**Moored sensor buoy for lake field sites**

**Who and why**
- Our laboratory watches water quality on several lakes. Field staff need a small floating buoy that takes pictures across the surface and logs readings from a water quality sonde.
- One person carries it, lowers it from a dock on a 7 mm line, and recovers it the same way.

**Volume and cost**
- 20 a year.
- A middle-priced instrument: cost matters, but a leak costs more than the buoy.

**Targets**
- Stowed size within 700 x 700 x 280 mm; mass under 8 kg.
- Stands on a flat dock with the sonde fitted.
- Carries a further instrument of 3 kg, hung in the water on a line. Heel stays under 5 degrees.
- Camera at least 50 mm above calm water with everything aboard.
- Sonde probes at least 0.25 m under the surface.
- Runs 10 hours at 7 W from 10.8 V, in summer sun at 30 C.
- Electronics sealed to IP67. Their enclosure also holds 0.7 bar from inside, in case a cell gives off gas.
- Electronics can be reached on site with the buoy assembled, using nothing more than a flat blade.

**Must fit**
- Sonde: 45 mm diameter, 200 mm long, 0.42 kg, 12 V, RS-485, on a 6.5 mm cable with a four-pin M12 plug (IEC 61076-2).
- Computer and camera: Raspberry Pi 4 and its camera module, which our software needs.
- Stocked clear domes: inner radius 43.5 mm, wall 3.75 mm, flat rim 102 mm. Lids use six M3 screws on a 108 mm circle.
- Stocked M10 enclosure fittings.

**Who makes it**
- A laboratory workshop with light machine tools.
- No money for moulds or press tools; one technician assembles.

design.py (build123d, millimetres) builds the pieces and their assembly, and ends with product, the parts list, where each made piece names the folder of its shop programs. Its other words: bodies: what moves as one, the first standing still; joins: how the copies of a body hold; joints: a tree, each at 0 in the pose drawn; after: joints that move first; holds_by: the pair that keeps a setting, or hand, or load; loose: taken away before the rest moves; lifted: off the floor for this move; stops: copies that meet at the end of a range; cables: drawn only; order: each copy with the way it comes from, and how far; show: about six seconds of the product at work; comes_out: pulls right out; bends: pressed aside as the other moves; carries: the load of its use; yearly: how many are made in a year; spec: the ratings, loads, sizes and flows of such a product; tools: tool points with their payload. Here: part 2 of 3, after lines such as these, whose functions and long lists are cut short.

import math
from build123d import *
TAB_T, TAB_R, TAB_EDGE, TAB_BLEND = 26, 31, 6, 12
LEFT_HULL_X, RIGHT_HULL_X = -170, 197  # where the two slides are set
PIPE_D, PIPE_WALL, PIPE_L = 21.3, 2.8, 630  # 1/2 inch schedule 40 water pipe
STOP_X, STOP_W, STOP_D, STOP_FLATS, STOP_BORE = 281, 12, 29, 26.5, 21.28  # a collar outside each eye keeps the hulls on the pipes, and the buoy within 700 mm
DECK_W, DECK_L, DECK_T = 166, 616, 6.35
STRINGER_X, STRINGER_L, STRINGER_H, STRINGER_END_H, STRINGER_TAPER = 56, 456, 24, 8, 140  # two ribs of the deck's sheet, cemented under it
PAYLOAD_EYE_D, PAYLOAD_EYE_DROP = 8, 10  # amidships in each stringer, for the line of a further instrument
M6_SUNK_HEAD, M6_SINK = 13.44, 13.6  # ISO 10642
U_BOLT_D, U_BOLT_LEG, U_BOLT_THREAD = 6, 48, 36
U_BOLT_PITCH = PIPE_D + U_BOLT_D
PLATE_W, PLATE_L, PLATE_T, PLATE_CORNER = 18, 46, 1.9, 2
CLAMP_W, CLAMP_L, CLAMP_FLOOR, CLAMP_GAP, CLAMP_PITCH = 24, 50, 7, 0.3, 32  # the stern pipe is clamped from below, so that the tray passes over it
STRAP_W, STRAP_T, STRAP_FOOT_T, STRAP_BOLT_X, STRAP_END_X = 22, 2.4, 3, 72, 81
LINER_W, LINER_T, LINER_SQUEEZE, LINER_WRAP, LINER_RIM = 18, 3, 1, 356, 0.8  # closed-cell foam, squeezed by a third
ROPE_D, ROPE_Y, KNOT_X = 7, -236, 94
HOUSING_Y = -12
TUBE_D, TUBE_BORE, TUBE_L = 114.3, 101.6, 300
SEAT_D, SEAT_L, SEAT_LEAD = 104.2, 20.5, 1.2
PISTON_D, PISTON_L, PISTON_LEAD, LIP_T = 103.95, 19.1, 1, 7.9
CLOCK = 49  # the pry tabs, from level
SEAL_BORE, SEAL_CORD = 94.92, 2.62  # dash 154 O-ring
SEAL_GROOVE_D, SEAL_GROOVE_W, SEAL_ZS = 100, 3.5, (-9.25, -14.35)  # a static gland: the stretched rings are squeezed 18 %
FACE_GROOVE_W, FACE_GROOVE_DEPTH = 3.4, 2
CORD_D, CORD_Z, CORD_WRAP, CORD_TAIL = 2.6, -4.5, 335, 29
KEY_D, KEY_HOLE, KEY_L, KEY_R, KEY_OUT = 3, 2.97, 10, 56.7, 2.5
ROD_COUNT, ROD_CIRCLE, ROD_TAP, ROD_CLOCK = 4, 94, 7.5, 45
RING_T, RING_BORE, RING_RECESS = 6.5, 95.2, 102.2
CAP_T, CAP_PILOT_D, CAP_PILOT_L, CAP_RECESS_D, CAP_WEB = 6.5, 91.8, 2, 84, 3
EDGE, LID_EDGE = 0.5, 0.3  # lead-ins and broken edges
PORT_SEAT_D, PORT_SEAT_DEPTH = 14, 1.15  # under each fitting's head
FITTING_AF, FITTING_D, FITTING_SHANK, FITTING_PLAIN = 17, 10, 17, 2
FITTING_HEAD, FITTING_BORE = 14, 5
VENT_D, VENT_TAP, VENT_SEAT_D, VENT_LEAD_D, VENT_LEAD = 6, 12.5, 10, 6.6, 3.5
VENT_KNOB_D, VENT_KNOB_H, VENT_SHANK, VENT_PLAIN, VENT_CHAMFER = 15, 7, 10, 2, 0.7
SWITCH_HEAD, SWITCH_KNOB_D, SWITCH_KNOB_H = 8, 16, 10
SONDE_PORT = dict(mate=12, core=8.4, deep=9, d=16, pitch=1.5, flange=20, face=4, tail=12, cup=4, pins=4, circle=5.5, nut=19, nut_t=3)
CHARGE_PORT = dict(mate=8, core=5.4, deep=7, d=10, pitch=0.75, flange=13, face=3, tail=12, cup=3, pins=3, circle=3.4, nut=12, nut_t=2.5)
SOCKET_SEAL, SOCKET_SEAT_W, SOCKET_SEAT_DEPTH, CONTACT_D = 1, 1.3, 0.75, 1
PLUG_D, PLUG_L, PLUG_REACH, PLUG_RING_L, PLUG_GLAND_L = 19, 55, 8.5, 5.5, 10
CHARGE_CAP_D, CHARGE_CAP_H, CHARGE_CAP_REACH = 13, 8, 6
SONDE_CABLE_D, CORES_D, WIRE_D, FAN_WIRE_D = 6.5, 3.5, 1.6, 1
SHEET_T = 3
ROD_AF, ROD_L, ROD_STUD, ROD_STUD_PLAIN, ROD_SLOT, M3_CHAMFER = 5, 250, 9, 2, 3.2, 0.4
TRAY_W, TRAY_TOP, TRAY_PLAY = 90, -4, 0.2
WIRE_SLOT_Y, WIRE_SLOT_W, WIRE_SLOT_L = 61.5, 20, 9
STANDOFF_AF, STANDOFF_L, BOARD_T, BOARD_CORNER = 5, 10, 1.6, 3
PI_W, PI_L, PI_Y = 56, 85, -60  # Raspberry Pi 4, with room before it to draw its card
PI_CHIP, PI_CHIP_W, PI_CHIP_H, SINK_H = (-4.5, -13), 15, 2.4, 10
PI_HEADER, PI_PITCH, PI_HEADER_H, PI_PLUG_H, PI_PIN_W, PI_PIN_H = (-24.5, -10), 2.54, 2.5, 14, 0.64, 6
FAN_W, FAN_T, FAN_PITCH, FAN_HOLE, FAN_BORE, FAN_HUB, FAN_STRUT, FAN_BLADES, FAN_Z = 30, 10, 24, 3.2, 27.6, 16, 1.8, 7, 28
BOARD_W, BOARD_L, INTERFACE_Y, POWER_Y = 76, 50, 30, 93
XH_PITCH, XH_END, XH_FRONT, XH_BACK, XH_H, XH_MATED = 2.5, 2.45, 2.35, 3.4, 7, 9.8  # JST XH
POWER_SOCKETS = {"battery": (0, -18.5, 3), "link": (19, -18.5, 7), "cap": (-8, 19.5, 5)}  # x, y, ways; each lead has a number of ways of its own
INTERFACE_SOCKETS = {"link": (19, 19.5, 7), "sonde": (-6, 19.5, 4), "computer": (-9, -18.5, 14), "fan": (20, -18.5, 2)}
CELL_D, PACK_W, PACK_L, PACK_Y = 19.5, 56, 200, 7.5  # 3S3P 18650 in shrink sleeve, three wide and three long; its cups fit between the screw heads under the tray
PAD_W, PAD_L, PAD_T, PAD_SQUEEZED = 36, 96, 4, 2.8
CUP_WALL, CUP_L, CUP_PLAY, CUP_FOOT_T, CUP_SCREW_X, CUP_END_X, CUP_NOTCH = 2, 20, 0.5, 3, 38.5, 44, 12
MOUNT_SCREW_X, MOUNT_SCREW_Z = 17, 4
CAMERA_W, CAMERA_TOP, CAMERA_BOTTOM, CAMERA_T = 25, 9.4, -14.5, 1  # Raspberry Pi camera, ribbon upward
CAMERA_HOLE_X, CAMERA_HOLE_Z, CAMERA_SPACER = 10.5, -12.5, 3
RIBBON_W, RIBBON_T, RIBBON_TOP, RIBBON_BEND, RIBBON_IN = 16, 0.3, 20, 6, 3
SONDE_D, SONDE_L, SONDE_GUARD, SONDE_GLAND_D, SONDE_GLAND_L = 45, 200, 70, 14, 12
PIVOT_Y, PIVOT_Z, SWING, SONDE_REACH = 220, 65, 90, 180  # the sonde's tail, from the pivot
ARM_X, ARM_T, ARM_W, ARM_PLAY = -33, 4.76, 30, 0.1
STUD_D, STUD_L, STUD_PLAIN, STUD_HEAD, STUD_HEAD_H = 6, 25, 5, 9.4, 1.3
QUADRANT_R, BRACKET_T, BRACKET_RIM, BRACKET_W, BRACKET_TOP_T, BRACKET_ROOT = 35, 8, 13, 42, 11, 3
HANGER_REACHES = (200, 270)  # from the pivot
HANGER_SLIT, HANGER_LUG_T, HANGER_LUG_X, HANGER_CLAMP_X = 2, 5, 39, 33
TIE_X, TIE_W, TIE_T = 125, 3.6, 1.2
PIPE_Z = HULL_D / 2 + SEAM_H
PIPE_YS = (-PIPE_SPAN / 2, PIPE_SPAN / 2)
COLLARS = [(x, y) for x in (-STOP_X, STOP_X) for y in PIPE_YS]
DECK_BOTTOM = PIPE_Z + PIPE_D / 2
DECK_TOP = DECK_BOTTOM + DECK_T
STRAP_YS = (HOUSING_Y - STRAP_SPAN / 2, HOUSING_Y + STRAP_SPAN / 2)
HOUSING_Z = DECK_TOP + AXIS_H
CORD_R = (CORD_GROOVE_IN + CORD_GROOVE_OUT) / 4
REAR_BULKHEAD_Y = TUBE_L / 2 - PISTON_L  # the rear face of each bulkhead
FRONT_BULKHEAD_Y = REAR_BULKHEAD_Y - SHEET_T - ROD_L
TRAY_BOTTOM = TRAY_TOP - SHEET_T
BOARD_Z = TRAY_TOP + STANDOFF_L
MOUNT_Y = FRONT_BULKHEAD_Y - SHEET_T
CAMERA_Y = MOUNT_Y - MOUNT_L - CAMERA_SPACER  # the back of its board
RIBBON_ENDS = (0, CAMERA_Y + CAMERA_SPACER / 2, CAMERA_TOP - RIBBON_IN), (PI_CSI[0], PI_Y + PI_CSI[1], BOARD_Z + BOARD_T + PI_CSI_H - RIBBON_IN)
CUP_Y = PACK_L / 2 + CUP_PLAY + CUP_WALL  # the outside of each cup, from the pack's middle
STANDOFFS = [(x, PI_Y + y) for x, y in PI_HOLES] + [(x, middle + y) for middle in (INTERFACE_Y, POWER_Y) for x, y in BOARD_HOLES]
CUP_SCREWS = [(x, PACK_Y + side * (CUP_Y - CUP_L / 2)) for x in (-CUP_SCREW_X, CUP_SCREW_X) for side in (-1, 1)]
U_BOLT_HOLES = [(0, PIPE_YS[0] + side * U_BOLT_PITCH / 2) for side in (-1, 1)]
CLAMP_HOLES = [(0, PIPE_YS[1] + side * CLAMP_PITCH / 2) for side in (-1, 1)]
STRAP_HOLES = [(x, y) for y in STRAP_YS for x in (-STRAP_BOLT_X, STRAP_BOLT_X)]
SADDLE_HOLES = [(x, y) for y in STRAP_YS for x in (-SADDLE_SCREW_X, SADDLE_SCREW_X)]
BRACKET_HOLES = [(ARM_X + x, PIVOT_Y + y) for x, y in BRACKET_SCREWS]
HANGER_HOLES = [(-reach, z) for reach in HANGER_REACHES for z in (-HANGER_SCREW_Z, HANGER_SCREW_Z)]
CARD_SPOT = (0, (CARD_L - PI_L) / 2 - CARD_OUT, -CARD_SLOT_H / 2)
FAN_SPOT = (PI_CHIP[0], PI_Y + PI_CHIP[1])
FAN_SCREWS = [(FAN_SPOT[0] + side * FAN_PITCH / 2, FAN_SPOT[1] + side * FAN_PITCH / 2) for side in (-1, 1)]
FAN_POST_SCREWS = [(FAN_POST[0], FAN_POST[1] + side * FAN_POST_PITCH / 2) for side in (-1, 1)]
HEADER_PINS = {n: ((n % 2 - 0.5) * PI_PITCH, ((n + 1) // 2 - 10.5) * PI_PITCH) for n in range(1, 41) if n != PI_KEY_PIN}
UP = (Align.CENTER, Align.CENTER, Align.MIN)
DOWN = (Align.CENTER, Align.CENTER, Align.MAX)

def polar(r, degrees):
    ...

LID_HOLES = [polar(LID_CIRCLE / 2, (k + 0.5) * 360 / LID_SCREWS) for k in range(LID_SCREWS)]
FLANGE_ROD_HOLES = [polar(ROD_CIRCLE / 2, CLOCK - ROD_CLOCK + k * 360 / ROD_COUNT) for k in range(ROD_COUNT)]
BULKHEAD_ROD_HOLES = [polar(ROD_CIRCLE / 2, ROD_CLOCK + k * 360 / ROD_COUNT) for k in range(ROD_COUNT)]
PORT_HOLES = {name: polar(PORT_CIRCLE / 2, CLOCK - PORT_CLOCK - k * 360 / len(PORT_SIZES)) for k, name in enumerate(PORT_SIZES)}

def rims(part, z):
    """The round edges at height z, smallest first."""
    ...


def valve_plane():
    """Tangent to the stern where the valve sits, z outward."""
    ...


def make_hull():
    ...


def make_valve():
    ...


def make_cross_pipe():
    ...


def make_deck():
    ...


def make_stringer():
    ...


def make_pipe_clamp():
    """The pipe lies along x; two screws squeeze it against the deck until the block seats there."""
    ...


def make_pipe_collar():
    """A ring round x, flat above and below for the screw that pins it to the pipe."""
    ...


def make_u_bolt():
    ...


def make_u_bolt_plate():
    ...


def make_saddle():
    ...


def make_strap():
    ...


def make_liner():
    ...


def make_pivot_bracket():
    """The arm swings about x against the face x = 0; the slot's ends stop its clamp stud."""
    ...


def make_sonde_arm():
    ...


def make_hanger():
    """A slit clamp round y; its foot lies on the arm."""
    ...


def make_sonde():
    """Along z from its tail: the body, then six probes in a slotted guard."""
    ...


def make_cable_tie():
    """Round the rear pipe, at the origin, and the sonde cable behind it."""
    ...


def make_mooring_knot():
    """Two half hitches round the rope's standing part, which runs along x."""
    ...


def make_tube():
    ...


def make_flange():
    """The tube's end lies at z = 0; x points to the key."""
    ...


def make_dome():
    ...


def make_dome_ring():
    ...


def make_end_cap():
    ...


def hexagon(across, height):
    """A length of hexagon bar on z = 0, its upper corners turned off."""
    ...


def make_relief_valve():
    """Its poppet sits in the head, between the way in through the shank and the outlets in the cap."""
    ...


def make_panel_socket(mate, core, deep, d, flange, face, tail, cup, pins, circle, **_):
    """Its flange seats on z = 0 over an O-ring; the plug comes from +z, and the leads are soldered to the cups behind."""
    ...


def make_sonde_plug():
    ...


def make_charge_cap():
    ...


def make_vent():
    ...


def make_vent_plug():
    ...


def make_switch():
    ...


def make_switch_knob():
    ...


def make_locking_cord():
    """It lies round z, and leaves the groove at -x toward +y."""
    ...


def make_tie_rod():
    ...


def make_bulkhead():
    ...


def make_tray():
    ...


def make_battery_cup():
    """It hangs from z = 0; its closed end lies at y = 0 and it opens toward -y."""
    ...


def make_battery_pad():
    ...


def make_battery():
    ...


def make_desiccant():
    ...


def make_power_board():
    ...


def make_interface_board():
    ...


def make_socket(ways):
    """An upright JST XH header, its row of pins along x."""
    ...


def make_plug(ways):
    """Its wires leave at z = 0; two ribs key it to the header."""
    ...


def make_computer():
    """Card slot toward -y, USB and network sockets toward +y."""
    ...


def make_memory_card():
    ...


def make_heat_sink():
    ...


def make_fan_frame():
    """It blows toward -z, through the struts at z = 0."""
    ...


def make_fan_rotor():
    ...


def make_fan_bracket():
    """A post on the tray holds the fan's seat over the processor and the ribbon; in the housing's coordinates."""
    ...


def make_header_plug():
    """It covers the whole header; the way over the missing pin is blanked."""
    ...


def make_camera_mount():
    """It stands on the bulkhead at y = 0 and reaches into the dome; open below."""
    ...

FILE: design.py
def make_camera():
    """The board's back lies on z = 0, the lens axis is z."""
    with BuildPart() as camera:
        with BuildSketch():
            with Locations((0, (CAMERA_TOP + CAMERA_BOTTOM) / 2)):
                RectangleRounded(CAMERA_W, CAMERA_TOP - CAMERA_BOTTOM, 2)
            with Locations(*[(x, y) for x in (-CAMERA_HOLE_X, CAMERA_HOLE_X) for y in (0, CAMERA_HOLE_Z)]):
                Circle(1.1, mode=Mode.SUBTRACT)
        extrude(amount=CAMERA_T)
        with Locations((0, CAMERA_TOP, -CAMERA_SPACER / 2)):  # the ribbon's socket
            Box(21, 5.5, CAMERA_SPACER, align=(Align.CENTER, Align.MAX, Align.CENTER))
            Box(RIBBON_W, RIBBON_IN, RIBBON_T, align=(Align.CENTER, Align.MAX, Align.CENTER), mode=Mode.SUBTRACT)
    return camera.part


def make_lens():
    with BuildPart() as lens:
        Box(8.5, 8.5, 3, align=UP)
        Cylinder(3.6, 5, align=UP)
        with Locations((0, 0, 5)):
            Hole(1, 0.5)
        with Locations((0, -4, 0)):
            Box(7.5, 9, 1.2, align=(Align.CENTER, Align.MAX, Align.MIN))
    return lens.part


def make_ribbon():
    """From the camera over the mount to the computer, in the housing's coordinates."""
    (_, front, front_end), (side, rear, rear_end) = RIBBON_ENDS
    with BuildPart() as ribbon:
        with BuildSketch(Plane.YZ) as section:
            for grow, mode in ((RIBBON_T / 2, Mode.ADD), (-RIBBON_T / 2, Mode.SUBTRACT)):
                with Locations(((front + rear) / 2, 0)):
                    RectangleRounded(rear - front + 2 * grow, 2 * (RIBBON_TOP + grow), RIBBON_BEND + grow, mode=mode)
            for y, z in ((front, front_end), (rear, rear_end)):
                with Locations((y, z)):
                    Rectangle(rear - front + 2, 3 * RIBBON_TOP, align=(Align.CENTER, Align.MAX), mode=Mode.SUBTRACT)
        extrude(amount=PI_W, both=True)
        with BuildSketch():
            middle = [(0, front - 1), (0, front + RIBBON_BEND), (side, rear - RIBBON_BEND), (side, rear + 1)]
            Polygon(*[(x + RIBBON_W / 2, y) for x, y in middle], *[(x - RIBBON_W / 2, y) for x, y in middle[::-1]], align=None)
        extrude(amount=2 * RIBBON_TOP, mode=Mode.INTERSECT)
    return ribbon.part


# ======== Standard parts: a screw's head bears on z = 0; nuts, washers and spacers stand on it


def shank(d, length):
    with BuildPart() as part:
        Cylinder(d / 2, length, align=DOWN)
        chamfer(rims(part, -length), 0.1 * d)
    return part.part


def make_cap_screw(d, length, head, key):
    with BuildPart() as screw:
        Cylinder(head / 2, d, align=UP)
        chamfer(rims(screw, d), 0.09 * d)
        with BuildSketch(Plane.XY.offset(d)):
            RegularPolygon(key / 2, 6, major_radius=False)
        extrude(amount=-0.55 * d, mode=Mode.SUBTRACT)
        add(shank(d, length))
    return screw.part


def make_button_screw(d, length, head, height, key):
    with BuildPart() as screw:
        with BuildSketch(Plane.XZ):
            with BuildLine():
                Polyline((0.2 * head, height), (0, height), (0, 0), (head / 2, 0), (head / 2, 0.15 * height))
                RadiusArc((0.2 * head, height), (head / 2, 0.15 * height), 0.6 * head)
            make_face()
        revolve(axis=Axis.Z)
        with BuildSketch(Plane.XY.offset(height)):
            RegularPolygon(key / 2, 6, major_radius=False)
        extrude(amount=-0.6 * height, mode=Mode.SUBTRACT)
        add(shank(d, length))
    return screw.part


def make_pan_screw(d, length, head, height):
    with BuildPart() as screw:
        Cylinder(head / 2, height, align=UP)
        fillet(rims(screw, height), height / 2)
        with Locations((0, 0, height)):
            for turn in (0, 90):
                Box(head / 2, 0.2 * d, height / 2, rotation=(0, 0, turn), align=DOWN, mode=Mode.SUBTRACT)
        add(shank(d, length))
    return screw.part


def make_hex_bolt(d, length, across, height):
    with BuildPart() as bolt:
        add([hexagon(across, height), shank(d, length)])
    return bolt.part


def make_sunk_screw(d, length, head, key):
    """Its head's top lies on z = 0."""
    with BuildPart() as screw:
        Cone(d / 2, head / 2, (head - d) / 2, align=DOWN)
        add(shank(d, length))
        with BuildSketch():
            RegularPolygon(key / 2, 6, major_radius=False)
        extrude(amount=-0.4 * d, mode=Mode.SUBTRACT)
    return screw.part


def make_clamp_stud():
    with BuildPart() as stud:
        Cylinder(STUD_HEAD / 2, STUD_HEAD_H, align=UP)
        chamfer(rims(stud, STUD_HEAD_H), LID_EDGE)
        add(shank(STUD_D, STUD_L))
    return stud.part


def make_wing_nut(d, foot, boss, across, height):
    with BuildPart() as nut:
        Cone(foot / 2, 0.4 * foot, boss, align=UP)
        with BuildSketch(Plane.XZ) as wings:
            Polygon((0.6 * d, 0.3 * boss), (0.4 * across, boss), (across / 2, height - 2), (across / 3, height), (0.6 * d, boss), align=None)
            fillet(wings.vertices().sort_by(Axis.Y)[-2:], 2)
            mirror(about=Plane.YZ)
        extrude(amount=0.2 * d, both=True)
        Hole(d / 2)
    return nut.part


def make_nut(d, across, height, collar=0):
    with BuildPart() as nut:
        add(hexagon(across, height))
        if collar:
            Cylinder(0.47 * across, height + collar, align=UP)
            fillet(rims(nut, height + collar), 0.07 * across)
        Hole(d / 2)
    return nut.part


def make_sleeve(bore, d, length, align=UP):
    """A washer, a spacer or a threaded insert."""
    with BuildPart() as sleeve:
        Cylinder(d / 2, length, align=align)
        Hole(bore / 2)
    return sleeve.part


def make_standoff():
    with BuildPart() as standoff:
        add(hexagon(STANDOFF_AF, STANDOFF_L))
        Hole(1.25)
    return standoff.part


def make_key_pin():
    with BuildPart() as pin:
        Cylinder(KEY_D / 2, KEY_L, align=UP)
        chamfer(pin.edges().filter_by(GeomType.CIRCLE), 0.3)
    return pin.part


def make_o_ring(bore, cord):
    with BuildPart() as ring:
        Torus((bore + cord) / 2, cord / 2)
    return ring.part


# ======== Assembly

KEY_WAY = Vector(1, 0, 0).rotate(Axis.Y, -CLOCK)
HOUSING = Pos(0, HOUSING_Y, HOUSING_Z)
FORWARD = Rot(90, 0, 0)  # turns z toward the bow
AFT = Rot(-90, 0, 0)
FLIP = Rot(180, 0, 0)
TUBE = HOUSING * Location(Plane((0, 0, 0), x_dir=KEY_WAY, z_dir=(0, 1, 0)))
REAR = TUBE * Pos(0, 0, TUBE_L / 2)
FRONT = TUBE * FLIP * Pos(0, 0, TUBE_L / 2)
CAP = REAR * Pos(0, 0, LIP_T)
PORTS = {name: CAP * Pos(x, y, CAP_T) for name, (x, y) in PORT_HOLES.items()}
FITTINGS = [PORTS[name] for name in ("switch", "relief", "vent")]
INSIDE = Pos(0, 0, -CAP_WEB) * FLIP  # from a port to the seat of its nut
SONDE_PLUG = PORTS["sonde"] * Pos(0, 0, SONDE_PORT["face"])
STERN_CORD = REAR * Pos(0, 0, CORD_Z) * FLIP
SIDEWAYS = Location(Plane.YZ)  # turns z to the right and x aft
PIVOT = Pos(ARM_X, PIVOT_Y, PIVOT_Z) * SIDEWAYS
ARM_BACK = PIVOT * Pos(0, 0, -ARM_T)
SONDE_TAIL = Vector(0, PIVOT_Y - SONDE_REACH, PIVOT_Z)
FAN = HOUSING * Pos(*FAN_SPOT, FAN_Z)
HULLS = [Pos(x, 0, PIPE_Z) for x in (LEFT_HULL_X, RIGHT_HULL_X)]
PI = HOUSING * Pos(0, PI_Y, BOARD_Z)
CAMERA = HOUSING * Pos(0, CAMERA_Y, 0) * FORWARD
HEADER_PLUG = Vector(PI_HEADER[0], PI_Y + PI_HEADER[1], BOARD_Z + BOARD_T + PI_HEADER_H)
SOCKETS = {(board, name): (Vector(x, middle + y, BOARD_Z + BOARD_T), ways) for board, middle, table in (("Power", POWER_Y, POWER_SOCKETS), ("Interface", INTERFACE_Y, INTERFACE_SOCKETS)) for name, (x, y, ways) in table.items()}
PLUGS = {key: (spot + (0, 0, XH_MATED), ways) for key, (spot, ways) in SOCKETS.items()}
XH_WAYS = sorted({ways for _, ways in SOCKETS.values()})
KNOT = Vector(KNOT_X, ROPE_Y, DECK_TOP + ROPE_D / 2)
M6_AF, WASHER_M6_T, WASHER_M4_T = 10, 1.6, 0.8
CLAMP_FACE = HANGER_SLIT / 2 + HANGER_LUG_T
WING_NUT = PIVOT * Pos(-QUADRANT_R, 0, BRACKET_T + WASHER_M6_T)


def seated(table, ways):
    return [HOUSING * Pos(spot) for spot, count in table.values() if count == ways]


if __name__ == "__main__":
    hull, valve, pipe, stringer, cord = make_hull(), make_valve(), make_cross_pipe(), make_stringer(), make_locking_cord()
    saddle, strap, liner, hanger = make_saddle(), make_strap(), make_liner(), make_hanger()
    flange, key_pin, bulkhead, tie_rod, cup = make_flange(), make_key_pin(), make_bulkhead(), make_tie_rod(), make_battery_cup()
    radial_seal, face_seal, port_seal = make_o_ring((SEAL_GROOVE_D + SEAT_D) / 2 - SEAL_CORD, SEAL_CORD), make_o_ring(SEAL_BORE, SEAL_CORD), make_o_ring(FITTING_D, 1.5)
    strap_bolt, wide_washer, m6_nut = make_hex_bolt(6, 25, M6_AF, 4), make_sleeve(6.4, 18, WASHER_M6_T), make_nut(6, M6_AF, 5.2, 1.8)
    deck_screw, clamp_screw, m4_washer, m4_nut = make_button_screw(4, 14, 7.6, 2.2, 2.5), make_cap_screw(4, 20, 7, 3), make_sleeve(4.3, 9, WASHER_M4_T), make_nut(4, 7, 3.2, 1.8)
    lid_screw, tray_screw, m3_nut, port_nut = make_cap_screw(3, 12, 5.5, 2.5), make_cap_screw(3, 8, 5.5, 2.5), make_nut(3, 5.5, 2.4, 1.6), make_nut(FITTING_D, 16, 5)
    sunk_screw, fan_screw = make_sunk_screw(6, 45, M6_SUNK_HEAD, 4), make_cap_screw(3, 16, 5.5, 2.5)
    pipe_collar, collar_screw = make_pipe_collar(), make_cap_screw(4, 35, 7, 3)
    board_screw, camera_screw, standoff, spacer = make_pan_screw(2.5, 6, 5, 2.1), make_pan_screw(2, 8, 4, 1.6), make_standoff(), make_sleeve(2.2, 4, CAMERA_SPACER)
    m4_insert, m3_insert, m2_insert = make_sleeve(4, 5, 8, DOWN), make_sleeve(3, 4, 5, DOWN), make_sleeve(2, 3, 4, DOWN)
    socket, plug = ({ways: make(ways) for ways in XH_WAYS} for make in (make_socket, make_plug))
    clamps = [Pos(HANGER_CLAMP_X, PIVOT_Y - reach, PIVOT_Z) * side * Pos(0, 0, CLAMP_FACE) for side in (FLIP, Pos()) for reach in HANGER_REACHES]
    deck_screws = [Pos(x, y, DECK_BOTTOM) * FLIP for x, y in SADDLE_HOLES] + [Pos(x, y, DECK_TOP) for x, y in BRACKET_HOLES]
    arm_screws = [ARM_BACK * Pos(x, y, 0) * FLIP for x, y in HANGER_HOLES]
    collar_faces = [Pos(x, y, PIPE_Z) * side * Pos(0, 0, STOP_FLATS / 2) for side in (Pos(), FLIP) for x, y in COLLARS]
    pipe_nuts = [Pos(x, y, PIPE_Z - PIPE_D / 2 - CLAMP_FLOOR) * FLIP for x, y in CLAMP_HOLES]
    pivot_head, pivot_nut = ARM_BACK * FLIP * Pos(0, 0, ARM_PLAY), PIVOT * Pos(0, 0, BRACKET_T)
    post_screws = [HOUSING * Pos(x, y, TRAY_TOP) * FLIP for x, y in FAN_POST_SCREWS]
    fan_screws = [HOUSING * Pos(x, y, FAN_Z) for x, y in FAN_SCREWS]
    strap_tops, strap_bottoms = [Pos(x, y, DECK_TOP + STRAP_FOOT_T) for x, y in STRAP_HOLES], [Pos(x, y, DECK_BOTTOM) * FLIP for x, y in STRAP_HOLES]
    mount_screws = [HOUSING * Pos(x, MOUNT_Y, MOUNT_SCREW_Z) * AFT for x in (-MOUNT_SCREW_X, MOUNT_SCREW_X)]
    camera_screws = [CAMERA * Pos(x, CAMERA_HOLE_Z, 0) for x in (-CAMERA_HOLE_X, CAMERA_HOLE_X)]
    assembly = Compound(children=[
        Pos(0, 0, DECK_BOTTOM) * make_deck(),  # Deck-1
        *[Pos(0, y, PIPE_Z) * pipe for y in PIPE_YS],  # Cross pipe
        *[place * hull for place in HULLS],  # Hull
        *[place * Location(valve_plane()) * valve for place in HULLS],  # Inflation valve
        *[Pos(x - DECK_T / 2, 0, DECK_BOTTOM) * SIDEWAYS * stringer for x in (-STRINGER_X, STRINGER_X)],  # Stringer
        Pos(0, PIPE_YS[0], PIPE_Z) * make_u_bolt(),  # U-bolt-1
        Pos(0, PIPE_YS[0], DECK_TOP) * make_u_bolt_plate(),  # U-bolt plate-1
        *[Pos(x, y, DECK_TOP + PLATE_T) * m6_nut for x, y in U_BOLT_HOLES],  # Lock nut M6
        Pos(0, PIPE_YS[1], PIPE_Z) * make_pipe_clamp(),  # Pipe clamp-1
        *[Pos(x, y, DECK_TOP - (M6_SINK - M6_SUNK_HEAD) / 2) * sunk_screw for x, y in CLAMP_HOLES],  # Pipe screw
        *[place * Pos(0, 0, WASHER_M6_T) * m6_nut for place in pipe_nuts],  # Lock nut M6
        *[Pos(0, y, DECK_TOP) * saddle for y in STRAP_YS],  # Saddle
        Pos(PIVOT.position) * make_pivot_bracket(),  # Pivot bracket-1
        ARM_BACK * make_sonde_arm(),  # Sonde arm-1
        pivot_head * Pos(0, 0, WASHER_M6_T) * strap_bolt,  # Pivot bolt-1
        ARM_BACK * Pos(-QUADRANT_R, 0, 0) * FLIP * make_clamp_stud(),  # Clamp stud-1
        WING_NUT * make_wing_nut(6, 12, 7.8, 30, 15.6),  # Wing nut-1
        *[Pos(0, PIVOT_Y - reach, PIVOT_Z) * hanger for reach in HANGER_REACHES],  # Hanger
        *[place * Pos(0, 0, -wall) * m4_insert for places, wall in ((deck_screws, DECK_T), (arm_screws, ARM_T)) for place in places],  # Insert M4
        *[place * m4_washer for place in deck_screws + arm_screws + clamps + collar_faces],  # Washer M4
        *[place * Pos(0, 0, WASHER_M4_T) * deck_screw for place in deck_screws + arm_screws],  # Deck screw
        *[place * Pos(0, 0, WASHER_M4_T) * clamp_screw for place in clamps[:2]],  # Clamp screw
        *[place * Pos(0, 0, WASHER_M4_T) * m4_nut for place in clamps[2:] + collar_faces[4:]],  # Lock nut M4
        *[Pos(x, y, PIPE_Z) * pipe_collar for x, y in COLLARS],  # Pipe collar
        *[place * Pos(0, 0, WASHER_M4_T) * collar_screw for place in collar_faces[:4]],  # Collar screw
        Pos(SONDE_TAIL) * FORWARD * make_sonde(),  # Sonde-1
        *[Pos(0, y, HOUSING_Z) * AFT * Rot(0, 0, 90 + (360 - LINER_WRAP) / 2) * liner for y in STRAP_YS],  # Liner
        *[Pos(0, y, DECK_TOP) * strap for y in STRAP_YS],  # Strap
        *[place * wide_washer for place in [*strap_tops, *strap_bottoms, *pipe_nuts, pivot_head, pivot_nut, WING_NUT * Pos(0, 0, -WASHER_M6_T)]],  # Wide washer
        *[place * Pos(0, 0, WASHER_M6_T) * strap_bolt for place in strap_tops],  # Strap bolt
        *[place * Pos(0, 0, WASHER_M6_T) * m6_nut for place in [*strap_bottoms, pivot_nut]],  # Lock nut M6
        Pos(TIE_X, PIPE_YS[1], PIPE_Z) * make_cable_tie(),  # Cable tie-1
        Pos(KNOT) * make_mooring_knot(),  # Mooring knot-1
        TUBE * make_tube(),  # Tube-1
        *[end * flange for end in (FRONT, REAR)],  # Flange
        *[end * Pos(KEY_R, 0, -KEY_OUT) * key_pin for end in (FRONT, REAR)],  # Key pin
        *[end * Pos(0, 0, z) * radial_seal for end in (FRONT, REAR) for z in SEAL_ZS],  # Radial seal
        *[end * Pos(0, 0, LIP_T - FACE_GROOVE_DEPTH / 2) * face_seal for end in (FRONT, REAR)],  # Face seal
        *[place * cord for place in (FRONT * Pos(0, 0, CORD_Z), STERN_CORD)],  # Locking cord
        FRONT * Pos(0, 0, LIP_T) * make_dome(),  # Dome-1
        FRONT * Pos(0, 0, LIP_T) * make_dome_ring(),  # Dome ring-1
        CAP * make_end_cap(),  # End cap-1
        *[end * Pos(x, y, LIP_T + lid) * lid_screw for end, lid in ((FRONT, RING_T), (REAR, CAP_T)) for x, y in LID_HOLES],  # Socket screw M3x12
        PORTS["sonde"] * make_panel_socket(**SONDE_PORT),  # Sonde socket-1
        PORTS["sonde"] * Pos(0, 0, SOCKET_SEAT_DEPTH / 2) * make_o_ring(SONDE_PORT["d"], SOCKET_SEAL),  # Sonde socket seal-1
        PORTS["sonde"] * INSIDE * make_nut(SONDE_PORT["d"], SONDE_PORT["nut"], SONDE_PORT["nut_t"]),  # Sonde socket nut-1
        SONDE_PLUG * make_sonde_plug(),  # Sonde plug-1
        PORTS["charge"] * make_panel_socket(**CHARGE_PORT),  # Charge socket-1
        PORTS["charge"] * Pos(0, 0, SOCKET_SEAT_DEPTH / 2) * make_o_ring(CHARGE_PORT["d"], SOCKET_SEAL),  # Charge socket seal-1
        PORTS["charge"] * INSIDE * make_nut(CHARGE_PORT["d"], CHARGE_PORT["nut"], CHARGE_PORT["nut_t"]),  # Charge socket nut-1
        PORTS["charge"] * Pos(0, 0, CHARGE_PORT["face"]) * make_charge_cap(),  # Charge cap-1
        PORTS["vent"] * make_vent(),  # Vent-1
        PORTS["vent"] * Pos(0, 0, FITTING_HEAD - PORT_SEAT_DEPTH / 2) * make_o_ring(VENT_D, 1.5),  # Vent seal-1
        PORTS["vent"] * Pos(0, 0, FITTING_HEAD) * make_vent_plug(),  # Vent plug-1
        PORTS["relief"] * make_relief_valve(),  # Relief valve-1
        PORTS["switch"] * make_switch(),  # Main switch-1
        PORTS["switch"] * Pos(0, 0, SWITCH_HEAD) * make_switch_knob(),  # Switch knob-1
        *[port * Pos(0, 0, PORT_SEAT_DEPTH / 2) * port_seal for port in FITTINGS],  # Port seal
        *[port * INSIDE * port_nut for port in FITTINGS],  # Port nut
        *[HOUSING * Pos(0, y, 0) * FORWARD * bulkhead for y in (FRONT_BULKHEAD_Y, REAR_BULKHEAD_Y)],  # Bulkhead
        *[HOUSING * Pos(x, REAR_BULKHEAD_Y - SHEET_T, z) * FORWARD * tie_rod for x, z in BULKHEAD_ROD_HOLES],  # Tie rod
        *[HOUSING * Pos(x, MOUNT_Y, z) * FORWARD * tray_screw for x, z in BULKHEAD_ROD_HOLES],  # Socket screw M3x8
        HOUSING * Pos(0, 0, TRAY_BOTTOM) * make_tray(),  # Tray-1
        *[HOUSING * Pos(x, y, TRAY_TOP) * standoff for x, y in STANDOFFS],  # Standoff
        *[HOUSING * Pos(x, y, TRAY_BOTTOM) * FLIP * board_screw for x, y in STANDOFFS],  # Board screw
        *[HOUSING * Pos(x, y, BOARD_Z + BOARD_T) * board_screw for x, y in STANDOFFS],  # Board screw
        HOUSING * Pos(0, PACK_Y, TRAY_BOTTOM - (PAD_T + PAD_SQUEEZED) / 2) * make_battery_pad(),  # Battery pad-1
        HOUSING * Pos(0, PACK_Y, TRAY_BOTTOM - PAD_SQUEEZED - CELL_D / 2) * make_battery(),  # Battery-1
        *[HOUSING * Pos(0, PACK_Y, TRAY_BOTTOM) * Rot(0, 0, turn) * Pos(0, CUP_Y, 0) * cup for turn in (180, 0)],  # Battery cup
        *[HOUSING * Pos(x, y, TRAY_TOP) * lid_screw for x, y in CUP_SCREWS],  # Socket screw M3x12
        *[HOUSING * Pos(x, y, TRAY_BOTTOM - CUP_FOOT_T) * FLIP * m3_nut for x, y in CUP_SCREWS],  # Lock nut M3
        HOUSING * Pos(0, PACK_Y, TRAY_BOTTOM - PAD_SQUEEZED - CELL_D) * make_desiccant(),  # Desiccant-1
        PI * make_computer(),  # Computer-1
        PI * Pos(CARD_SPOT) * make_memory_card(),  # Memory card-1
        PI * Pos(*PI_CHIP, BOARD_T + PI_CHIP_H) * make_heat_sink(),  # Heat sink-1
        HOUSING * Pos(HEADER_PLUG) * make_header_plug(),  # Header plug-1
        HOUSING * Pos(0, INTERFACE_Y, BOARD_Z) * make_interface_board(),  # Interface board-1
        HOUSING * Pos(0, POWER_Y, BOARD_Z) * make_power_board(),  # Power board-1
        *[place * socket[2] for place in seated(SOCKETS, 2)],  # Socket XH2
        *[place * socket[3] for place in seated(SOCKETS, 3)],  # Socket XH3
        *[place * socket[4] for place in seated(SOCKETS, 4)],  # Socket XH4
        *[place * socket[5] for place in seated(SOCKETS, 5)],  # Socket XH5
        *[place * socket[7] for place in seated(SOCKETS, 7)],  # Socket XH7
        *[place * socket[14] for place in seated(SOCKETS, 14)],  # Socket XH14
        *[place * plug[2] for place in seated(PLUGS, 2)],  # Plug XH2
        *[place * plug[3] for place in seated(PLUGS, 3)],  # Plug XH3
        *[place * plug[4] for place in seated(PLUGS, 4)],  # Plug XH4
        *[place * plug[5] for place in seated(PLUGS, 5)],  # Plug XH5
        *[place * plug[7] for place in seated(PLUGS, 7)],  # Plug XH7
        *[place * plug[14] for place in seated(PLUGS, 14)],  # Plug XH14
        HOUSING * make_fan_bracket(),  # Fan bracket-1
        FAN * make_fan_frame(),  # Fan-1
        FAN * Pos(0, 0, (FAN_T + FAN_STRUT) / 2) * make_fan_rotor(),  # Fan rotor-1
        *[place * Pos(0, 0, FAN_T) * fan_screw for place in fan_screws],  # Fan screw
        HOUSING * Pos(0, MOUNT_Y, 0) * make_camera_mount(),  # Camera mount-1
        *[place * m3_insert for place in mount_screws + post_screws + fan_screws],  # Insert M3
        *[place * Pos(0, 0, SHEET_T) * tray_screw for place in mount_screws + post_screws],  # Socket screw M3x8
        *[place * Pos(0, 0, -CAMERA_SPACER) * m2_insert for place in camera_screws],  # Insert M2
        *[place * Pos(0, 0, -CAMERA_SPACER) * spacer for place in camera_screws],  # Camera spacer
        *[place * Pos(0, 0, CAMERA_T) * camera_screw for place in camera_screws],  # Camera screw
        CAMERA * make_camera(),  # Camera-1
        CAMERA * Pos(0, 0, CAMERA_T) * make_lens(),  # Lens-1
        HOUSING * make_ribbon(),  # Ribbon-1
    ])


def made(folder, material, finish, **more):
    return {"folder": folder, "material": material, "finish": finish, **more}


def bought(name, material, finish, grams, **more):
    return {"bought": name, "material": material, "finish": finish, "grams": grams, **more}


def stainless(name):
    return {"bought": name, "finish": "stainless steel"}


def thread(male, d, pitch, start, end, x=0, y=0):
    return {"male": male, "d": d, "pitch": pitch, "from": [x, y, start], "to": [x, y, end]}


def copies(name, *numbers):
    return [f"{name}-{n}" for n in numbers]


def span(name, first, last):
    return copies(name, *range(first, last + 1))


def put(names, way=None, travel=20, **more):
    step = {"put": [names] if isinstance(names, str) else names, **more}
    return {**step, "from": list(way), "travel": travel} if way else step


def point(vector):
    return [round(v, 3) for v in Vector(vector)]


def cable(d, finish, body, corners, bend):
    """A cable through corners, each rounded to the radius bend. Lists give each corner a body and a radius of its own."""
    corners = [Vector(corner) for corner in corners]
    ways = [(b - a).normalized() for a, b in zip(corners, corners[1:])]
    bodies, bends = (value if isinstance(value, list) else [value] * len(ways) for value in (body, bend))
    through = [(bodies[0], corners[0], ways[0])]
    for k, corner in enumerate(corners[1:-1]):
        reach = bends[k] * math.tan(math.radians(ways[k].get_angle(ways[k + 1])) / 2)
        through += [(bodies[k], corner - ways[k] * reach, ways[k]), (bodies[k], corner + ways[k + 1] * reach, ways[k + 1])]
    through.append((bodies[-1], corners[-1], ways[-1]))
    return {"d": d, "finish": finish, "through": [[owner, point(spot), point(way)] for owner, spot, way in through]}


def lead(d, finish, corners, bend=None):
    """A lead on the tray, its corners measured from the middle of the tube."""
    return cable(d, finish, "tray", [HOUSING.position + Vector(corner) for corner in corners], bend or 3.4 * d)


def wires(corners, colours=("red", "black"), d=WIRE_D):
    """Single wires side by side, at the plugs' pitch."""
    shifts = [(k - (len(colours) - 1) / 2) * XH_PITCH for k in range(len(colours))]
    return [lead(d, f"{colour} plastic", [Vector(corner) + (shift, 0, 0) for corner in corners]) for shift, colour in zip(shifts, colours)]

def arch(start, end, height):
    """Straight up from one plug, across, and down into the other."""
    return [start, (start.X, start.Y, height), (end.X, end.Y, height), end]


def plug_top(board, name, way=None):
    """The middle of a plug, or one of its ways, counted from 1."""
    spot, ways = PLUGS[board, name]
    return spot + ((way - (ways + 1) / 2) * XH_PITCH if way else 0, 0, 0)


def header_pin(number):
    """The tip of a pin of the computer's header."""
    return HEADER_PLUG + (*HEADER_PINS[number], PI_PIN_H)


def in_housing(place):
    return place.position - HOUSING.position


def seat_of(table, key, kind):
    """The name of the copy that stands at that place of the table."""
    ways = table[key][1]
    return f"{kind} XH{ways}-{[k for k in table if table[k][1] == ways].index(key) + 1}"


ABOVE, BELOW, BOW, STERN, LEFT, RIGHT = (0, 0, 1), (0, 0, -1), (0, -1, 0), (0, 1, 0), (-1, 0, 0), (1, 0, 0)
HULL_OUT = STOP_X - (STOP_W + TAB_T) / 2  # a hull's place once its eyes meet their collars
HULL_IN = -LEFT_HULL_X
TRAY_OUT = 345  # the lens has left the tube
CORD_OUT = round(math.radians(CORD_WRAP) * CORD_R + CORD_TAIL)
CORD_WAY = point((STERN_CORD * Pos(0, 1, 0)).position - STERN_CORD.position)
PAYLOAD_EYE = [STRINGER_X, 0, DECK_BOTTOM - PAYLOAD_EYE_DROP]
FITTING_THREAD = thread(True, FITTING_D, 1.5, -FITTING_SHANK, -FITTING_PLAIN)
ROPE_FINISH = "#d81e32 fabric"
FENDER_UNIT = "ribbed inflatable boat fender 174 x 598, soft vinyl, eyes 13/16 inch, with valve, 0.2 bar"
SWITCH_UNIT = "sealed rotary switch, M10 bulkhead, 5 A 30 V, with two leads"
CAMERA_UNIT = "Raspberry Pi camera module 2, 3.3 V 0.8 W"
FAN_UNIT = "axial fan 30 x 30 x 10, 5 V 0.7 W, 7 m3/h"
SOCKET_NAMES = [seat_of(SOCKETS, key, "Socket") for key in SOCKETS]
PLUG_NAMES = [seat_of(PLUGS, key, "Plug") for key in PLUGS]
SWITCH_TAIL = in_housing(PORTS["switch"] * Pos(0, 0, -FITTING_SHANK))
SONDE_CUPS, CHARGE_CUPS = (in_housing(PORTS[name] * Pos(0, 0, -port["tail"] - port["cup"])) for name, port in (("sonde", SONDE_PORT), ("charge", CHARGE_PORT)))
JACKET_START = (SONDE_PLUG * Pos(0, 0, PLUG_L - PLUG_REACH - PLUG_GLAND_L)).position
PACK_LEADS = Vector(0, WIRE_SLOT_Y, TRAY_BOTTOM - PAD_SQUEEZED)  # on the pack's flat top, under the slot
FAN_LEADS = in_housing(FAN * Pos(0, FAN_W / 2, FAN_STRUT / 2))
BEHIND_PIPE = PIPE_YS[1] + (PIPE_D + SONDE_CABLE_D) / 2
CABLE_X = 26  # where the sonde's cable passes the pivot, clear of the wing nut


def socket_threads(port):
    return [thread(True, port["d"], port["pitch"], -port["tail"], 0), thread(False, port["mate"], 1, port["face"], port["face"] - port["deep"])]


# From its plug in an arc to the stern pipe, then under the pipe and across the pivot's axis, where the swing only bends it.
sonde_cable = cable(SONDE_CABLE_D, "black rubber", ["tray", *["frame"] * 7, *["sonde arm"] * 3], [
    JACKET_START, JACKET_START + (0, 34, 0), (40, BEHIND_PIPE, 160), (122, BEHIND_PIPE, 159), (152, BEHIND_PIPE, 122), (152, BEHIND_PIPE, PIPE_Z),
    (80, BEHIND_PIPE, PIPE_Z), (CABLE_X + 6, BEHIND_PIPE + 4, PIVOT_Z - 2), (CABLE_X, PIVOT_Y + 24, PIVOT_Z), (CABLE_X, PIVOT_Y - 70, PIVOT_Z),
    SONDE_TAIL + (0, 50, 0), SONDE_TAIL + (0, SONDE_GLAND_L, 0)], [40, 30, 60, 24, 22, 30, 24, 30, 60, 60])

# The mooring line comes from the dock, runs through its knot and once round the deck, and ends in the knot.
mooring_line = cable(ROPE_D, ROPE_FINISH, "frame", [(273, -405, 263), (190, -312, 168), KNOT + (22, 0, 0), (-DECK_W / 2, ROPE_Y, KNOT.Z)], [400, 24])
for side, turns in ((-1, (135, 180, 225, 270)), (1, (270, 315, 360))):
    for turn in turns:
        (x, z), (dx, dz) = polar((DECK_T + ROPE_D) / 2, turn), polar(1, turn + 90)
        mooring_line["through"].append(["frame", point((side * DECK_W / 2 + x, ROPE_Y, DECK_BOTTOM + DECK_T / 2 + z)), point((dx, 0, dz))])

TRAY_KIT = [
    "Tray-1", *span("Standoff", 1, 12), *span("Board screw", 1, 24), "Battery pad-1", "Battery-1", *span("Battery cup", 1, 2), *span("Socket screw M3x12", 13, 16),
    *span("Lock nut M3", 1, 4), "Desiccant-1", "Computer-1", "Memory card-1", "Heat sink-1", "Header plug-1", "Interface board-1", "Power board-1", *SOCKET_NAMES, *PLUG_NAMES,
    "Fan bracket-1", "Fan-1", *span("Fan screw", 1, 2),
    *span("Bulkhead", 1, 2), *span("Tie rod", 1, 4), *span("Socket screw M3x8", 1, 8), "Camera mount-1", *span("Insert M3", 1, 6), *span("Insert M2", 1, 2),
    *span("Camera spacer", 1, 2), *span("Camera screw", 1, 2), "Camera-1", "Lens-1", "Ribbon-1",
    "Flange-2", "Key pin-2", *span("Radial seal", 3, 4), "Face seal-2", "End cap-1", *span("Socket screw M3x12", 7, 12),
    "Sonde socket-1", "Sonde socket seal-1", "Sonde socket nut-1", "Sonde plug-1", "Charge socket-1", "Charge socket seal-1", "Charge socket nut-1",
    "Vent-1", "Vent seal-1", "Relief valve-1", "Main switch-1", *span("Port seal", 1, 3), *span("Port nut", 1, 3),
]
ARM_KIT = [
    "Sonde arm-1", "Sonde-1", *span("Hanger", 1, 2), *span("Insert M4", 9, 12), *span("Washer M4", 9, 16), *span("Deck screw", 9, 12),
    *span("Clamp screw", 1, 2), *span("Lock nut M4", 1, 2), "Clamp stud-1", "Wide washer-13",
]

product = {
    "name": "Twin-fender floating sensor buoy",
    "yearly": 20,
    "pieces": {
        "Deck": made("deck", "PVC", "white plastic"),
        "Stringer": made("stringer", "PVC", "white plastic"),
        "Cross pipe": made("cross_pipe", "PVC", "white plastic"),
        "U-bolt plate": made("u_bolt_plate", "stainless steel 316", "stainless steel"),
        "Pipe clamp": made("pipe_clamp", "PETG", "white plastic"),
        "Pipe collar": made("pipe_collar", "PETG", "white plastic"),
        "Saddle": made("saddle", "PETG", "white plastic"),
        "Strap": made("strap", "PETG", "white plastic"),
        "Liner": made("liner", "foam", "white foam"),
        "Pivot bracket": made("pivot_bracket", "PETG", "white plastic"),
        "Sonde arm": made("sonde_arm", "aluminium 5052-H32", "anodised aluminium"),
        "Hanger": made("hanger", "PETG", "white plastic"),
        "Tube": made("tube", "acrylic", "clear"),
        "Flange": made("flange", "aluminium 6061-T6", "black anodised aluminium", threads=[
            *[thread(False, 3, 0.5, LIP_T, 0, x, y) for x, y in LID_HOLES], *[thread(False, 3, 0.5, -PISTON_L, ROD_TAP - PISTON_L, x, y) for x, y in FLANGE_ROD_HOLES]]),
        "Dome ring": made("dome_ring", "PC", "black plastic"),  # it seats on the flange; its screws take 0.15 N m
        "End cap": made("end_cap", "aluminium 6061-T6", "black anodised aluminium"),
        "Tie rod": made("tie_rod", "aluminium 6061-T6", "aluminium", threads=[thread(True, 3, 0.5, -ROD_STUD, -ROD_STUD_PLAIN), thread(False, 3, 0.5, ROD_L, ROD_L - ROD_TAP)]),
        "Bulkhead": made("bulkhead", "acetal (POM)", "black plastic"),
        "Tray": made("tray", "ABS", "white plastic"),  # tray, cups, fan bracket and boards are white, so that they shade the cells and take up little sun
        "Battery cup": made("battery_cup", "PETG", "white plastic"),
        "Battery pad": made("battery_pad", "foam", "black foam"),
        "Fan bracket": made("fan_bracket", "PETG", "white plastic"),
        "Camera mount": made("camera_mount", "PETG", "dark grey plastic"),
        "Power board": made("power_board", "FR4", "white plastic"),
        "Interface board": made("interface_board", "FR4", "white plastic"),
        "Hull": bought(FENDER_UNIT, "TPE", "white plastic", 1200),
        "Inflation valve": bought(FENDER_UNIT, "PVC", "white plastic", 2),
        "Dome": bought("moulded optical dome for a 100 mm enclosure, inner radius 43.5, wall 3.75, flat sealing rim 102", "acrylic", "clear", 64),
        "U-bolt": bought("U-bolt M6 for 1/2 inch pipe, A4", "stainless steel 316", "stainless steel", 30,
                         threads=[thread(True, U_BOLT_D, 1, U_BOLT_LEG, U_BOLT_LEG - U_BOLT_THREAD, y=side * U_BOLT_PITCH / 2) for side in (-1, 1)]),
        "Clamp stud": bought("press-in stud M6 x 25, knurled neck 6.5 for a 6.0 hole, stainless", "stainless steel 304", "stainless steel", 6, threads=[thread(True, STUD_D, 1, -STUD_L, -STUD_PLAIN)]),
        "Sonde": bought("water quality sonde, RS-485, 12 V 1 W, IP68: oxygen, pH, conductivity, turbidity, temperature, pressure", "acetal (POM)", "dark grey plastic", 420),
        "Cable tie": bought("cable tie 3.6 x 200, sunproof nylon, 180 N", "PA6", "black plastic", 1, flexible=True),
        "Mooring knot": bought("knot in braided polyester rope, 7 mm", "fabric", ROPE_FINISH, 3),  # tied in the mooring line itself
        "Locking cord": bought("nylon locking cord 2.6 mm with grip", "PA6", "white plastic", 2, flexible=True),
        "Sonde socket": bought("circular connector M12 A, 4 pins, panel, front mount, 250 V, 4 A, IP67", "brass", "nickel", 21, threads=socket_threads(SONDE_PORT)),
        "Sonde socket nut": bought("panel nut M16 x 1.5, 19 across flats", "brass", "nickel", 2.8, threads=[thread(False, SONDE_PORT["d"], SONDE_PORT["pitch"], 0, SONDE_PORT["nut_t"])]),
        "Sonde plug": bought("circular cable plug M12 A, 4 pins, straight, 250 V, 4 A, IP67", "PA6", "black plastic", 23, threads=[thread(True, SONDE_PORT["mate"], 1, -PLUG_REACH, 0)]),
        "Charge socket": bought("circular connector M8 A, 3 pins, panel, front mount, 60 V, 3 A, IP67", "brass", "nickel", 6, threads=socket_threads(CHARGE_PORT)),
        "Charge socket nut": bought("panel nut M10 x 0.75, 12 across flats", "brass", "nickel", 1, threads=[thread(False, CHARGE_PORT["d"], CHARGE_PORT["pitch"], 0, CHARGE_PORT["nut_t"])]),
        "Charge cap": bought("screw cap M8 x 1 with seal, IP67", "PA6", "black plastic", 1.5, threads=[thread(True, CHARGE_PORT["mate"], 1, -CHARGE_CAP_REACH, 0)]),
        "Vent": bought("enclosure vent bolt, M10 bulkhead", "aluminium 6061-T6", "black anodised aluminium", 10,
                       threads=[FITTING_THREAD, thread(False, VENT_D, 1, FITTING_HEAD - VENT_LEAD, FITTING_HEAD - VENT_TAP)]),
        "Vent plug": bought("enclosure vent plug, M6, knurled", "aluminium 6061-T6", "blue anodised aluminium", 4, threads=[thread(True, VENT_D, 1, -VENT_SHANK, -VENT_PLAIN)]),
        "Relief valve": bought("pressure relief valve, M10 bulkhead, opens outward at 0.7 bar", "aluminium 6061-T6", "black anodised aluminium", 12, threads=[FITTING_THREAD]),
        "Main switch": bought(SWITCH_UNIT, "aluminium 6061-T6", "red anodised aluminium", 10, threads=[FITTING_THREAD]),
        "Switch knob": bought(SWITCH_UNIT, "aluminium 6061-T6", "black anodised aluminium", 4),
        "Battery": bought("lithium-ion battery pack 3S3P 18650, 10.8 V 10050 mAh, three cells wide and three long on a 0.5 mm glass-epoxy strip, leads from its flat side, with protection board and thermistor", "lithium cells", "#c9a53a plastic", 450),
        "Desiccant": bought("silica gel sachet 10 g, self-adhesive", "paper", "white paper", 10),
        "Computer": bought("Raspberry Pi 4 computer module, 5 V 4 W", "FR4", "#1d7a4a plastic", 46),
        "Memory card": bought("microSD memory card, 128 GB, high endurance", "PC", "black plastic", 0.3),
        "Heat sink": bought("heat sink 14 x 14 x 10 with thermal tape", "aluminium 6063-T6", "aluminium", 3),
        "Fan": bought(FAN_UNIT, "PBT-GF30", "black plastic", 5.2),
        "Fan rotor": bought(FAN_UNIT, "PBT-GF30", "dark grey plastic", 3.6),
        "Header plug": bought("crimp housing 2 x 20, 2.54 pitch, keyed by a blank in way 20, 3 A a contact", "PA6", "black plastic", 4),
        "Camera": bought(CAMERA_UNIT, "FR4", "#1d8a62 plastic", 2.5),
        "Lens": bought(CAMERA_UNIT, "PC", "black plastic", 0.5),
        "Ribbon": bought("flat flexible cable, 15 ways, 1 mm pitch, 150 long", "PET", "white plastic", 1, flexible=True),
        **{f"Socket XH{ways}": bought(f"JST XH header, {ways} ways, 3 A", "PA6", "white plastic", 0.15 * ways) for ways in XH_WAYS},
        **{f"Plug XH{ways}": bought(f"JST XH crimp plug, {ways} ways, 3 A", "PA6", "white plastic", 0.1 * ways) for ways in XH_WAYS},
        "Standoff": bought("hexagon standoff M2.5 x 10, female-female, 5 across flats, brass", "brass", "brass", 1.5,
                           threads=[thread(False, 2.5, 0.45, end, STANDOFF_L / 2) for end in (0, STANDOFF_L)]),
        "Camera spacer": bought("round spacer M2 x 3, bore 2.2, outside 4, nylon", "PA6", "white plastic", 0.03),
        "Wide washer": bought("large washer ISO7093 M6, 18 x 1.6, A4", "stainless steel 316", "stainless steel", 2.8),
        "Radial seal": bought("O-ring dash 154, 94.92 x 2.62, NBR 70, stretched into its groove, with silicone grease", "rubber NBR", "black rubber", 2),
        "Face seal": bought("O-ring dash 154, 94.92 x 2.62, NBR 70, with silicone grease", "rubber NBR", "black rubber", 2),
        "Port seal": {"bought": "ORING 10x1.5", "material": "rubber NBR"},
        "Vent seal": {"bought": "ORING 6x1.5", "material": "rubber NBR"},
        "Sonde socket seal": {"bought": "ORING 16x1", "material": "rubber NBR"},
        "Charge socket seal": {"bought": "ORING 10x1", "material": "rubber NBR"},
        # Screws that have no lock nut carry a nylon patch: liquid threadlocker would craze the plastics.
        "Key pin": stainless("ISO2338 3x10"),
        "Strap bolt": stainless("ISO4017 M6x25"),
        "Pivot bolt": stainless("ISO4017 M6x25"),
        "Pipe screw": stainless("ISO10642 M6x45"),
        "Lock nut M6": stainless("ISO7040 M6"),
        "Wing nut": stainless("DIN315 M6"),
        "Deck screw": stainless("ISO7380 M4x14"),
        "Clamp screw": stainless("ISO4762 M4x20"),
        "Collar screw": stainless("ISO4762 M4x35"),
        "Washer M4": stainless("ISO7089 M4"),
        "Lock nut M4": stainless("ISO10511 M4"),
        "Fan screw": stainless("ISO4762 M3x16"),
        "Socket screw M3x12": stainless("ISO4762 M3x12"),
        "Socket screw M3x8": stainless("ISO4762 M3x8"),
        "Lock nut M3": stainless("ISO10511 M3"),
        "Port nut": stainless("ISO4035 M10"),
        "Board screw": stainless("ISO7045 M2.5x6"),
        "Camera screw": stainless("ISO7045 M2x8"),
        "Insert M4": {"bought": "INSERT M4x8"},
        "Insert M3": {"bought": "INSERT M3x5"},
        "Insert M2": {"bought": "INSERT M2x4"},
    },
    "bodies": {
        "frame": ["Deck-1"],
        "left hull": ["Hull-1", "Inflation valve-1"],
        "right hull": ["Hull-2", "Inflation valve-2"],
        "sonde arm": ARM_KIT,
        "wing nut": ["Wing nut-1"],
        "stern cord": ["Locking cord-2"],
        "tray": TRAY_KIT,
        "knob": ["Switch knob-1"],
        "vent plug": ["Vent plug-1"],
        "charge cap": ["Charge cap-1"],
        "fan rotor": ["Fan rotor-1"],
    },
    "joins": [
        *[[stringer, "Deck-1", "glue"] for stringer in span("Stringer", 1, 2)],  # solvent cement
        *[[f"Inflation valve-{n}", f"Hull-{n}", "glue"] for n in (1, 2)],  # by the fender's maker
        ["Clamp stud-1", "Sonde arm-1", "press"],
        ["U-bolt-1", "Cross pipe-1", "clamp"],
        *[[f"Pipe collar-{n}", f"Cross pipe-{2 - n % 2}", "press"] for n in range(1, 5)],  # a light push fit, pinned by its screw
        *[[f"Insert M4-{n}", host, "press"] for n, host in enumerate(copies("Saddle", 1, 1, 2, 2) + copies("Pivot bracket", 1, 1, 1, 1) + copies("Hanger", 1, 1, 2, 2), 1)],  # knurled and melted in
        *[[f"Hanger-{n}", "Sonde-1", "clamp"] for n in (1, 2)],
        *[[f"Key pin-{n}", f"Flange-{n}", "press"] for n in (1, 2)],
        *[[insert, "Camera mount-1", "press"] for insert in span("Insert M3", 1, 2) + span("Insert M2", 1, 2)],  # knurled and melted in
        *[[insert, "Fan bracket-1", "press"] for insert in span("Insert M3", 3, 6)],  # knurled and melted in
        *[[seat_of(SOCKETS, key, "Socket"), f"{key[0]} board-1", "solder"] for key in SOCKETS],
        *[[seat_of(PLUGS, key, "Plug"), seat_of(SOCKETS, key, "Socket"), "press"] for key in PLUGS],  # held by its sprung contacts and friction ramps
        *[[piece, "Computer-1", "press"] for piece in ("Header plug-1", "Memory card-1")],  # held by sprung contacts
        *[["Ribbon-1", end, "press"] for end in ("Camera-1", "Computer-1")],  # pinched by each socket's latch
        ["Heat sink-1", "Computer-1", "glue"],
        ["Desiccant-1", "Battery-1", "glue"],
        ["Battery pad-1", "Tray-1", "glue"],
        ["Cable tie-1", "Cross pipe-2", "tie"],
    ],
    "joints": [
        {"name": "left hull", "type": "slide", "on": "frame", "moves": "left hull", "at": [LEFT_HULL_X, PIPE_YS[0], PIPE_Z], "axis": LEFT,
         "range": [0, HULL_OUT - HULL_IN], "holds_by": ["Hull-1", "Cross pipe-1"]},
        {"name": "right hull", "type": "slide", "on": "frame", "moves": "right hull", "at": [RIGHT_HULL_X, PIPE_YS[0], PIPE_Z], "axis": RIGHT,
         "range": [HULL_IN - RIGHT_HULL_X, HULL_OUT - RIGHT_HULL_X], "holds_by": ["Hull-2", "Cross pipe-1"]},
        # The arm is swung down as the buoy is lowered from the dock, and the wing nut clamps it to its quadrant at any angle.
        {"name": "sonde arm", "type": "hinge", "on": "frame", "moves": "sonde arm", "at": point(PIVOT.position), "axis": RIGHT,
         "range": [0, SWING], "after": {"wing nut": 180}, "lifted": True, "holds_by": ["Sonde arm-1", "Pivot bracket-1"]},
        {"name": "wing nut", "type": "screw", "on": "sonde arm", "moves": "wing nut", "at": point(WING_NUT.position), "axis": RIGHT, "pitch": 1,
         "range": [0, 360 * math.ceil(STUD_L - ARM_T - BRACKET_T - WASHER_M6_T)], "comes_out": True},
        # The cord snakes out of its groove along the tangent slot.
        {"name": "stern cord", "type": "slide", "on": "frame", "moves": "stern cord", "at": point((STERN_CORD * Pos(-CORD_R, 0, 0)).position), "axis": CORD_WAY,
         "range": [0, CORD_OUT], "loose": True},
        # The tray comes right out over the deck, with the housing strapped down. The sonde's cable gives 200 mm; beyond that its plug is unscrewed first
        {"name": "tray", "type": "slide", "on": "frame", "moves": "tray", "at": point(REAR.position), "axis": STERN,
         "range": [0, TRAY_OUT], "comes_out": True, "after": {"stern cord": CORD_OUT}, "holds_by": ["Locking cord-2", "Flange-2"]},
        {"name": "main switch", "type": "hinge", "on": "tray", "moves": "knob", "at": point(PORTS["switch"].position), "axis": STERN,
         "range": [0, 90], "holds_by": ["Switch knob-1", "Main switch-1"]},
        {"name": "vent", "type": "screw", "on": "tray", "moves": "vent plug", "at": point(PORTS["vent"].position), "axis": STERN,
         "pitch": 1, "range": [0, 360 * VENT_SHANK], "comes_out": True},  # its thread lets go after six turns; the last four lift its tip clear
        {"name": "charge cap", "type": "screw", "on": "tray", "moves": "charge cap", "at": point(PORTS["charge"].position), "axis": STERN,
         "pitch": 1, "range": [0, 360 * CHARGE_CAP_REACH], "comes_out": True},
        {"name": "fan", "type": "hinge", "on": "tray", "moves": "fan rotor", "at": point(FAN.position), "axis": ABOVE},
    ],
    "bends": [["Locking cord-2", guide] for guide in ("Tube-1", "Flange-2")],
    "stops": [
        *[{"joint": "sonde arm", "at": at, "between": ["Clamp stud-1", "Pivot bracket-1"]} for at in (0, SWING)],
        {"joint": "left hull", "at": HULL_OUT - HULL_IN, "between": ["Hull-1", "Pipe collar-1"]},
        {"joint": "right hull", "at": HULL_OUT - RIGHT_HULL_X, "between": ["Hull-2", "Pipe collar-3"]},
    ],
    # Rails. Battery, 10.8 V (12.6 V full), 3 A fuse: pack -> power board -> main switch, with a hold transistor beside it -> converter.
    # 5 V, 3 A (1.35 A drawn): converter -> seven-way link -> interface board -> header pins 2 and 4, with ground on 6 and 14; the ribbon feeds the camera with 3.3 V.
    # 3.3 V, 30 mA: regulator on the interface board, for the RS-485 transceiver, the measuring converter and the clock, which a CR1220 cell keeps running.
    # 12 V, 0.2 A resettable fuse: step-up converter on the interface board, on at the computer's call -> M12 socket -> sonde, with the RS-485 pair in the black cable.
    # A TVS array clamps that pair to ground at its socket on the interface board, ahead of the transceiver.
    # Fan, 5 V 0.14 A: transistor on the interface board, two-way lead. It cools the processor and drives the air along the tube's wall and the aluminium ends.
    # Stop: with the knob turned off, the pack under 9.3 V or the cells over 55 C, the power board's supervisor asks the computer to close its files,
    # and cuts 5, 3.3 and 12 V once it has halted, after 40 s at the latest.
    # Charge, 12.6 V 2 A: capped M8 socket -> fuse -> pack, with the thermistor on the third pin. The log is read by radio, so the housing stays shut.
    "cables": [
        *wires(arch(PACK_LEADS, plug_top("Power", "battery"), 25), ("red", "white", "black")),  # white: the pack's thermistor
        *wires([SWITCH_TAIL, SWITCH_TAIL - (0, 8, 0), *arch(SWITCH_TAIL, plug_top("Power", "cap", 4.5), SWITCH_TAIL.Z)[2:]], ("red", "red")),
        *wires([CHARGE_CUPS, CHARGE_CUPS - (0, 6, 0), (-20, REAR_BULKHEAD_Y, 25), *arch(CHARGE_CUPS, plug_top("Power", "cap", 2), 25)[2:]], ("red", "white", "black")),
        *wires(arch(plug_top("Power", "link"), plug_top("Interface", "link"), 24), ("red", "red", "black", "black", "white", "yellow", "yellow")),
        *[lead(WIRE_D, f"{colour} plastic", arch(plug_top("Interface", "computer", way), header_pin(pin), height))
          for way, pin, colour, height in ((1, 2, "red", 38), (2, 4, "red", 36), (3, 6, "black", 34), (4, 14, "black", 32))],
        lead(3, "yellow plastic", arch(plug_top("Interface", "computer", 9.5), header_pin(31) + (0, 0, PI_PLUG_H - PI_PIN_H), 35)),  # ten signal wires in a sleeve, each to its own pin
        *wires([FAN_LEADS, FAN_LEADS + (0, 12, 0), *arch(FAN_LEADS, plug_top("Interface", "fan"), FAN_LEADS.Z)[2:]], d=FAN_WIRE_D),
        lead(CORES_D, "grey plastic", [SONDE_CUPS, SONDE_CUPS - (0, 6, 0), (20, POWER_Y + 14, 33), *arch(SONDE_CUPS, plug_top("Interface", "sonde"), 33)[2:]]),  # four cores in a sleeve
        lead(RIBBON_T, "white plastic", arch(*map(Vector, RIBBON_ENDS), RIBBON_TOP), RIBBON_BEND),
        sonde_cable,
        mooring_line,
        cable(ROPE_D, ROPE_FINISH, "frame", [KNOT + (ROPE_D, -ROPE_D, 0), (136, -249, 102), (168, -250, 67)], 24),  # the tail of its knot
    ],
    "order": [
        put("Deck-1"), put(span("Stringer", 1, 2), BELOW),
        *[step for n in (1, 2) for step in (
            {"group": f"saddle {n}", "steps": [put(f"Saddle-{n}"), put(span("Insert M4", 2 * n - 1, 2 * n), BELOW)]},
            put(f"@saddle {n}", ABOVE))],
        {"group": "bracket", "steps": [put("Pivot bracket-1"), put(span("Insert M4", 5, 8), ABOVE)]}, put("@bracket", BELOW),
        put(span("Washer M4", 1, 4), BELOW), put(span("Deck screw", 1, 4), BELOW),
        put(span("Washer M4", 5, 8), ABOVE), put(span("Deck screw", 5, 8), ABOVE),
        put(span("Cross pipe", 1, 2), BELOW, 10), put("U-bolt-1", BELOW, 65), put("U-bolt plate-1", ABOVE, 40), put(span("Lock nut M6", 1, 2), ABOVE, 40),
        put("Pipe clamp-1", BELOW, 25), put(span("Pipe screw", 1, 2), ABOVE, 50), put(span("Wide washer", 9, 10), BELOW), put(span("Lock nut M6", 3, 4), BELOW),
        *[{"group": f"hanger {n}", "steps": [put(f"Hanger-{n}"), put(span("Insert M4", 2 * n + 7, 2 * n + 8), LEFT)]} for n in (1, 2)],
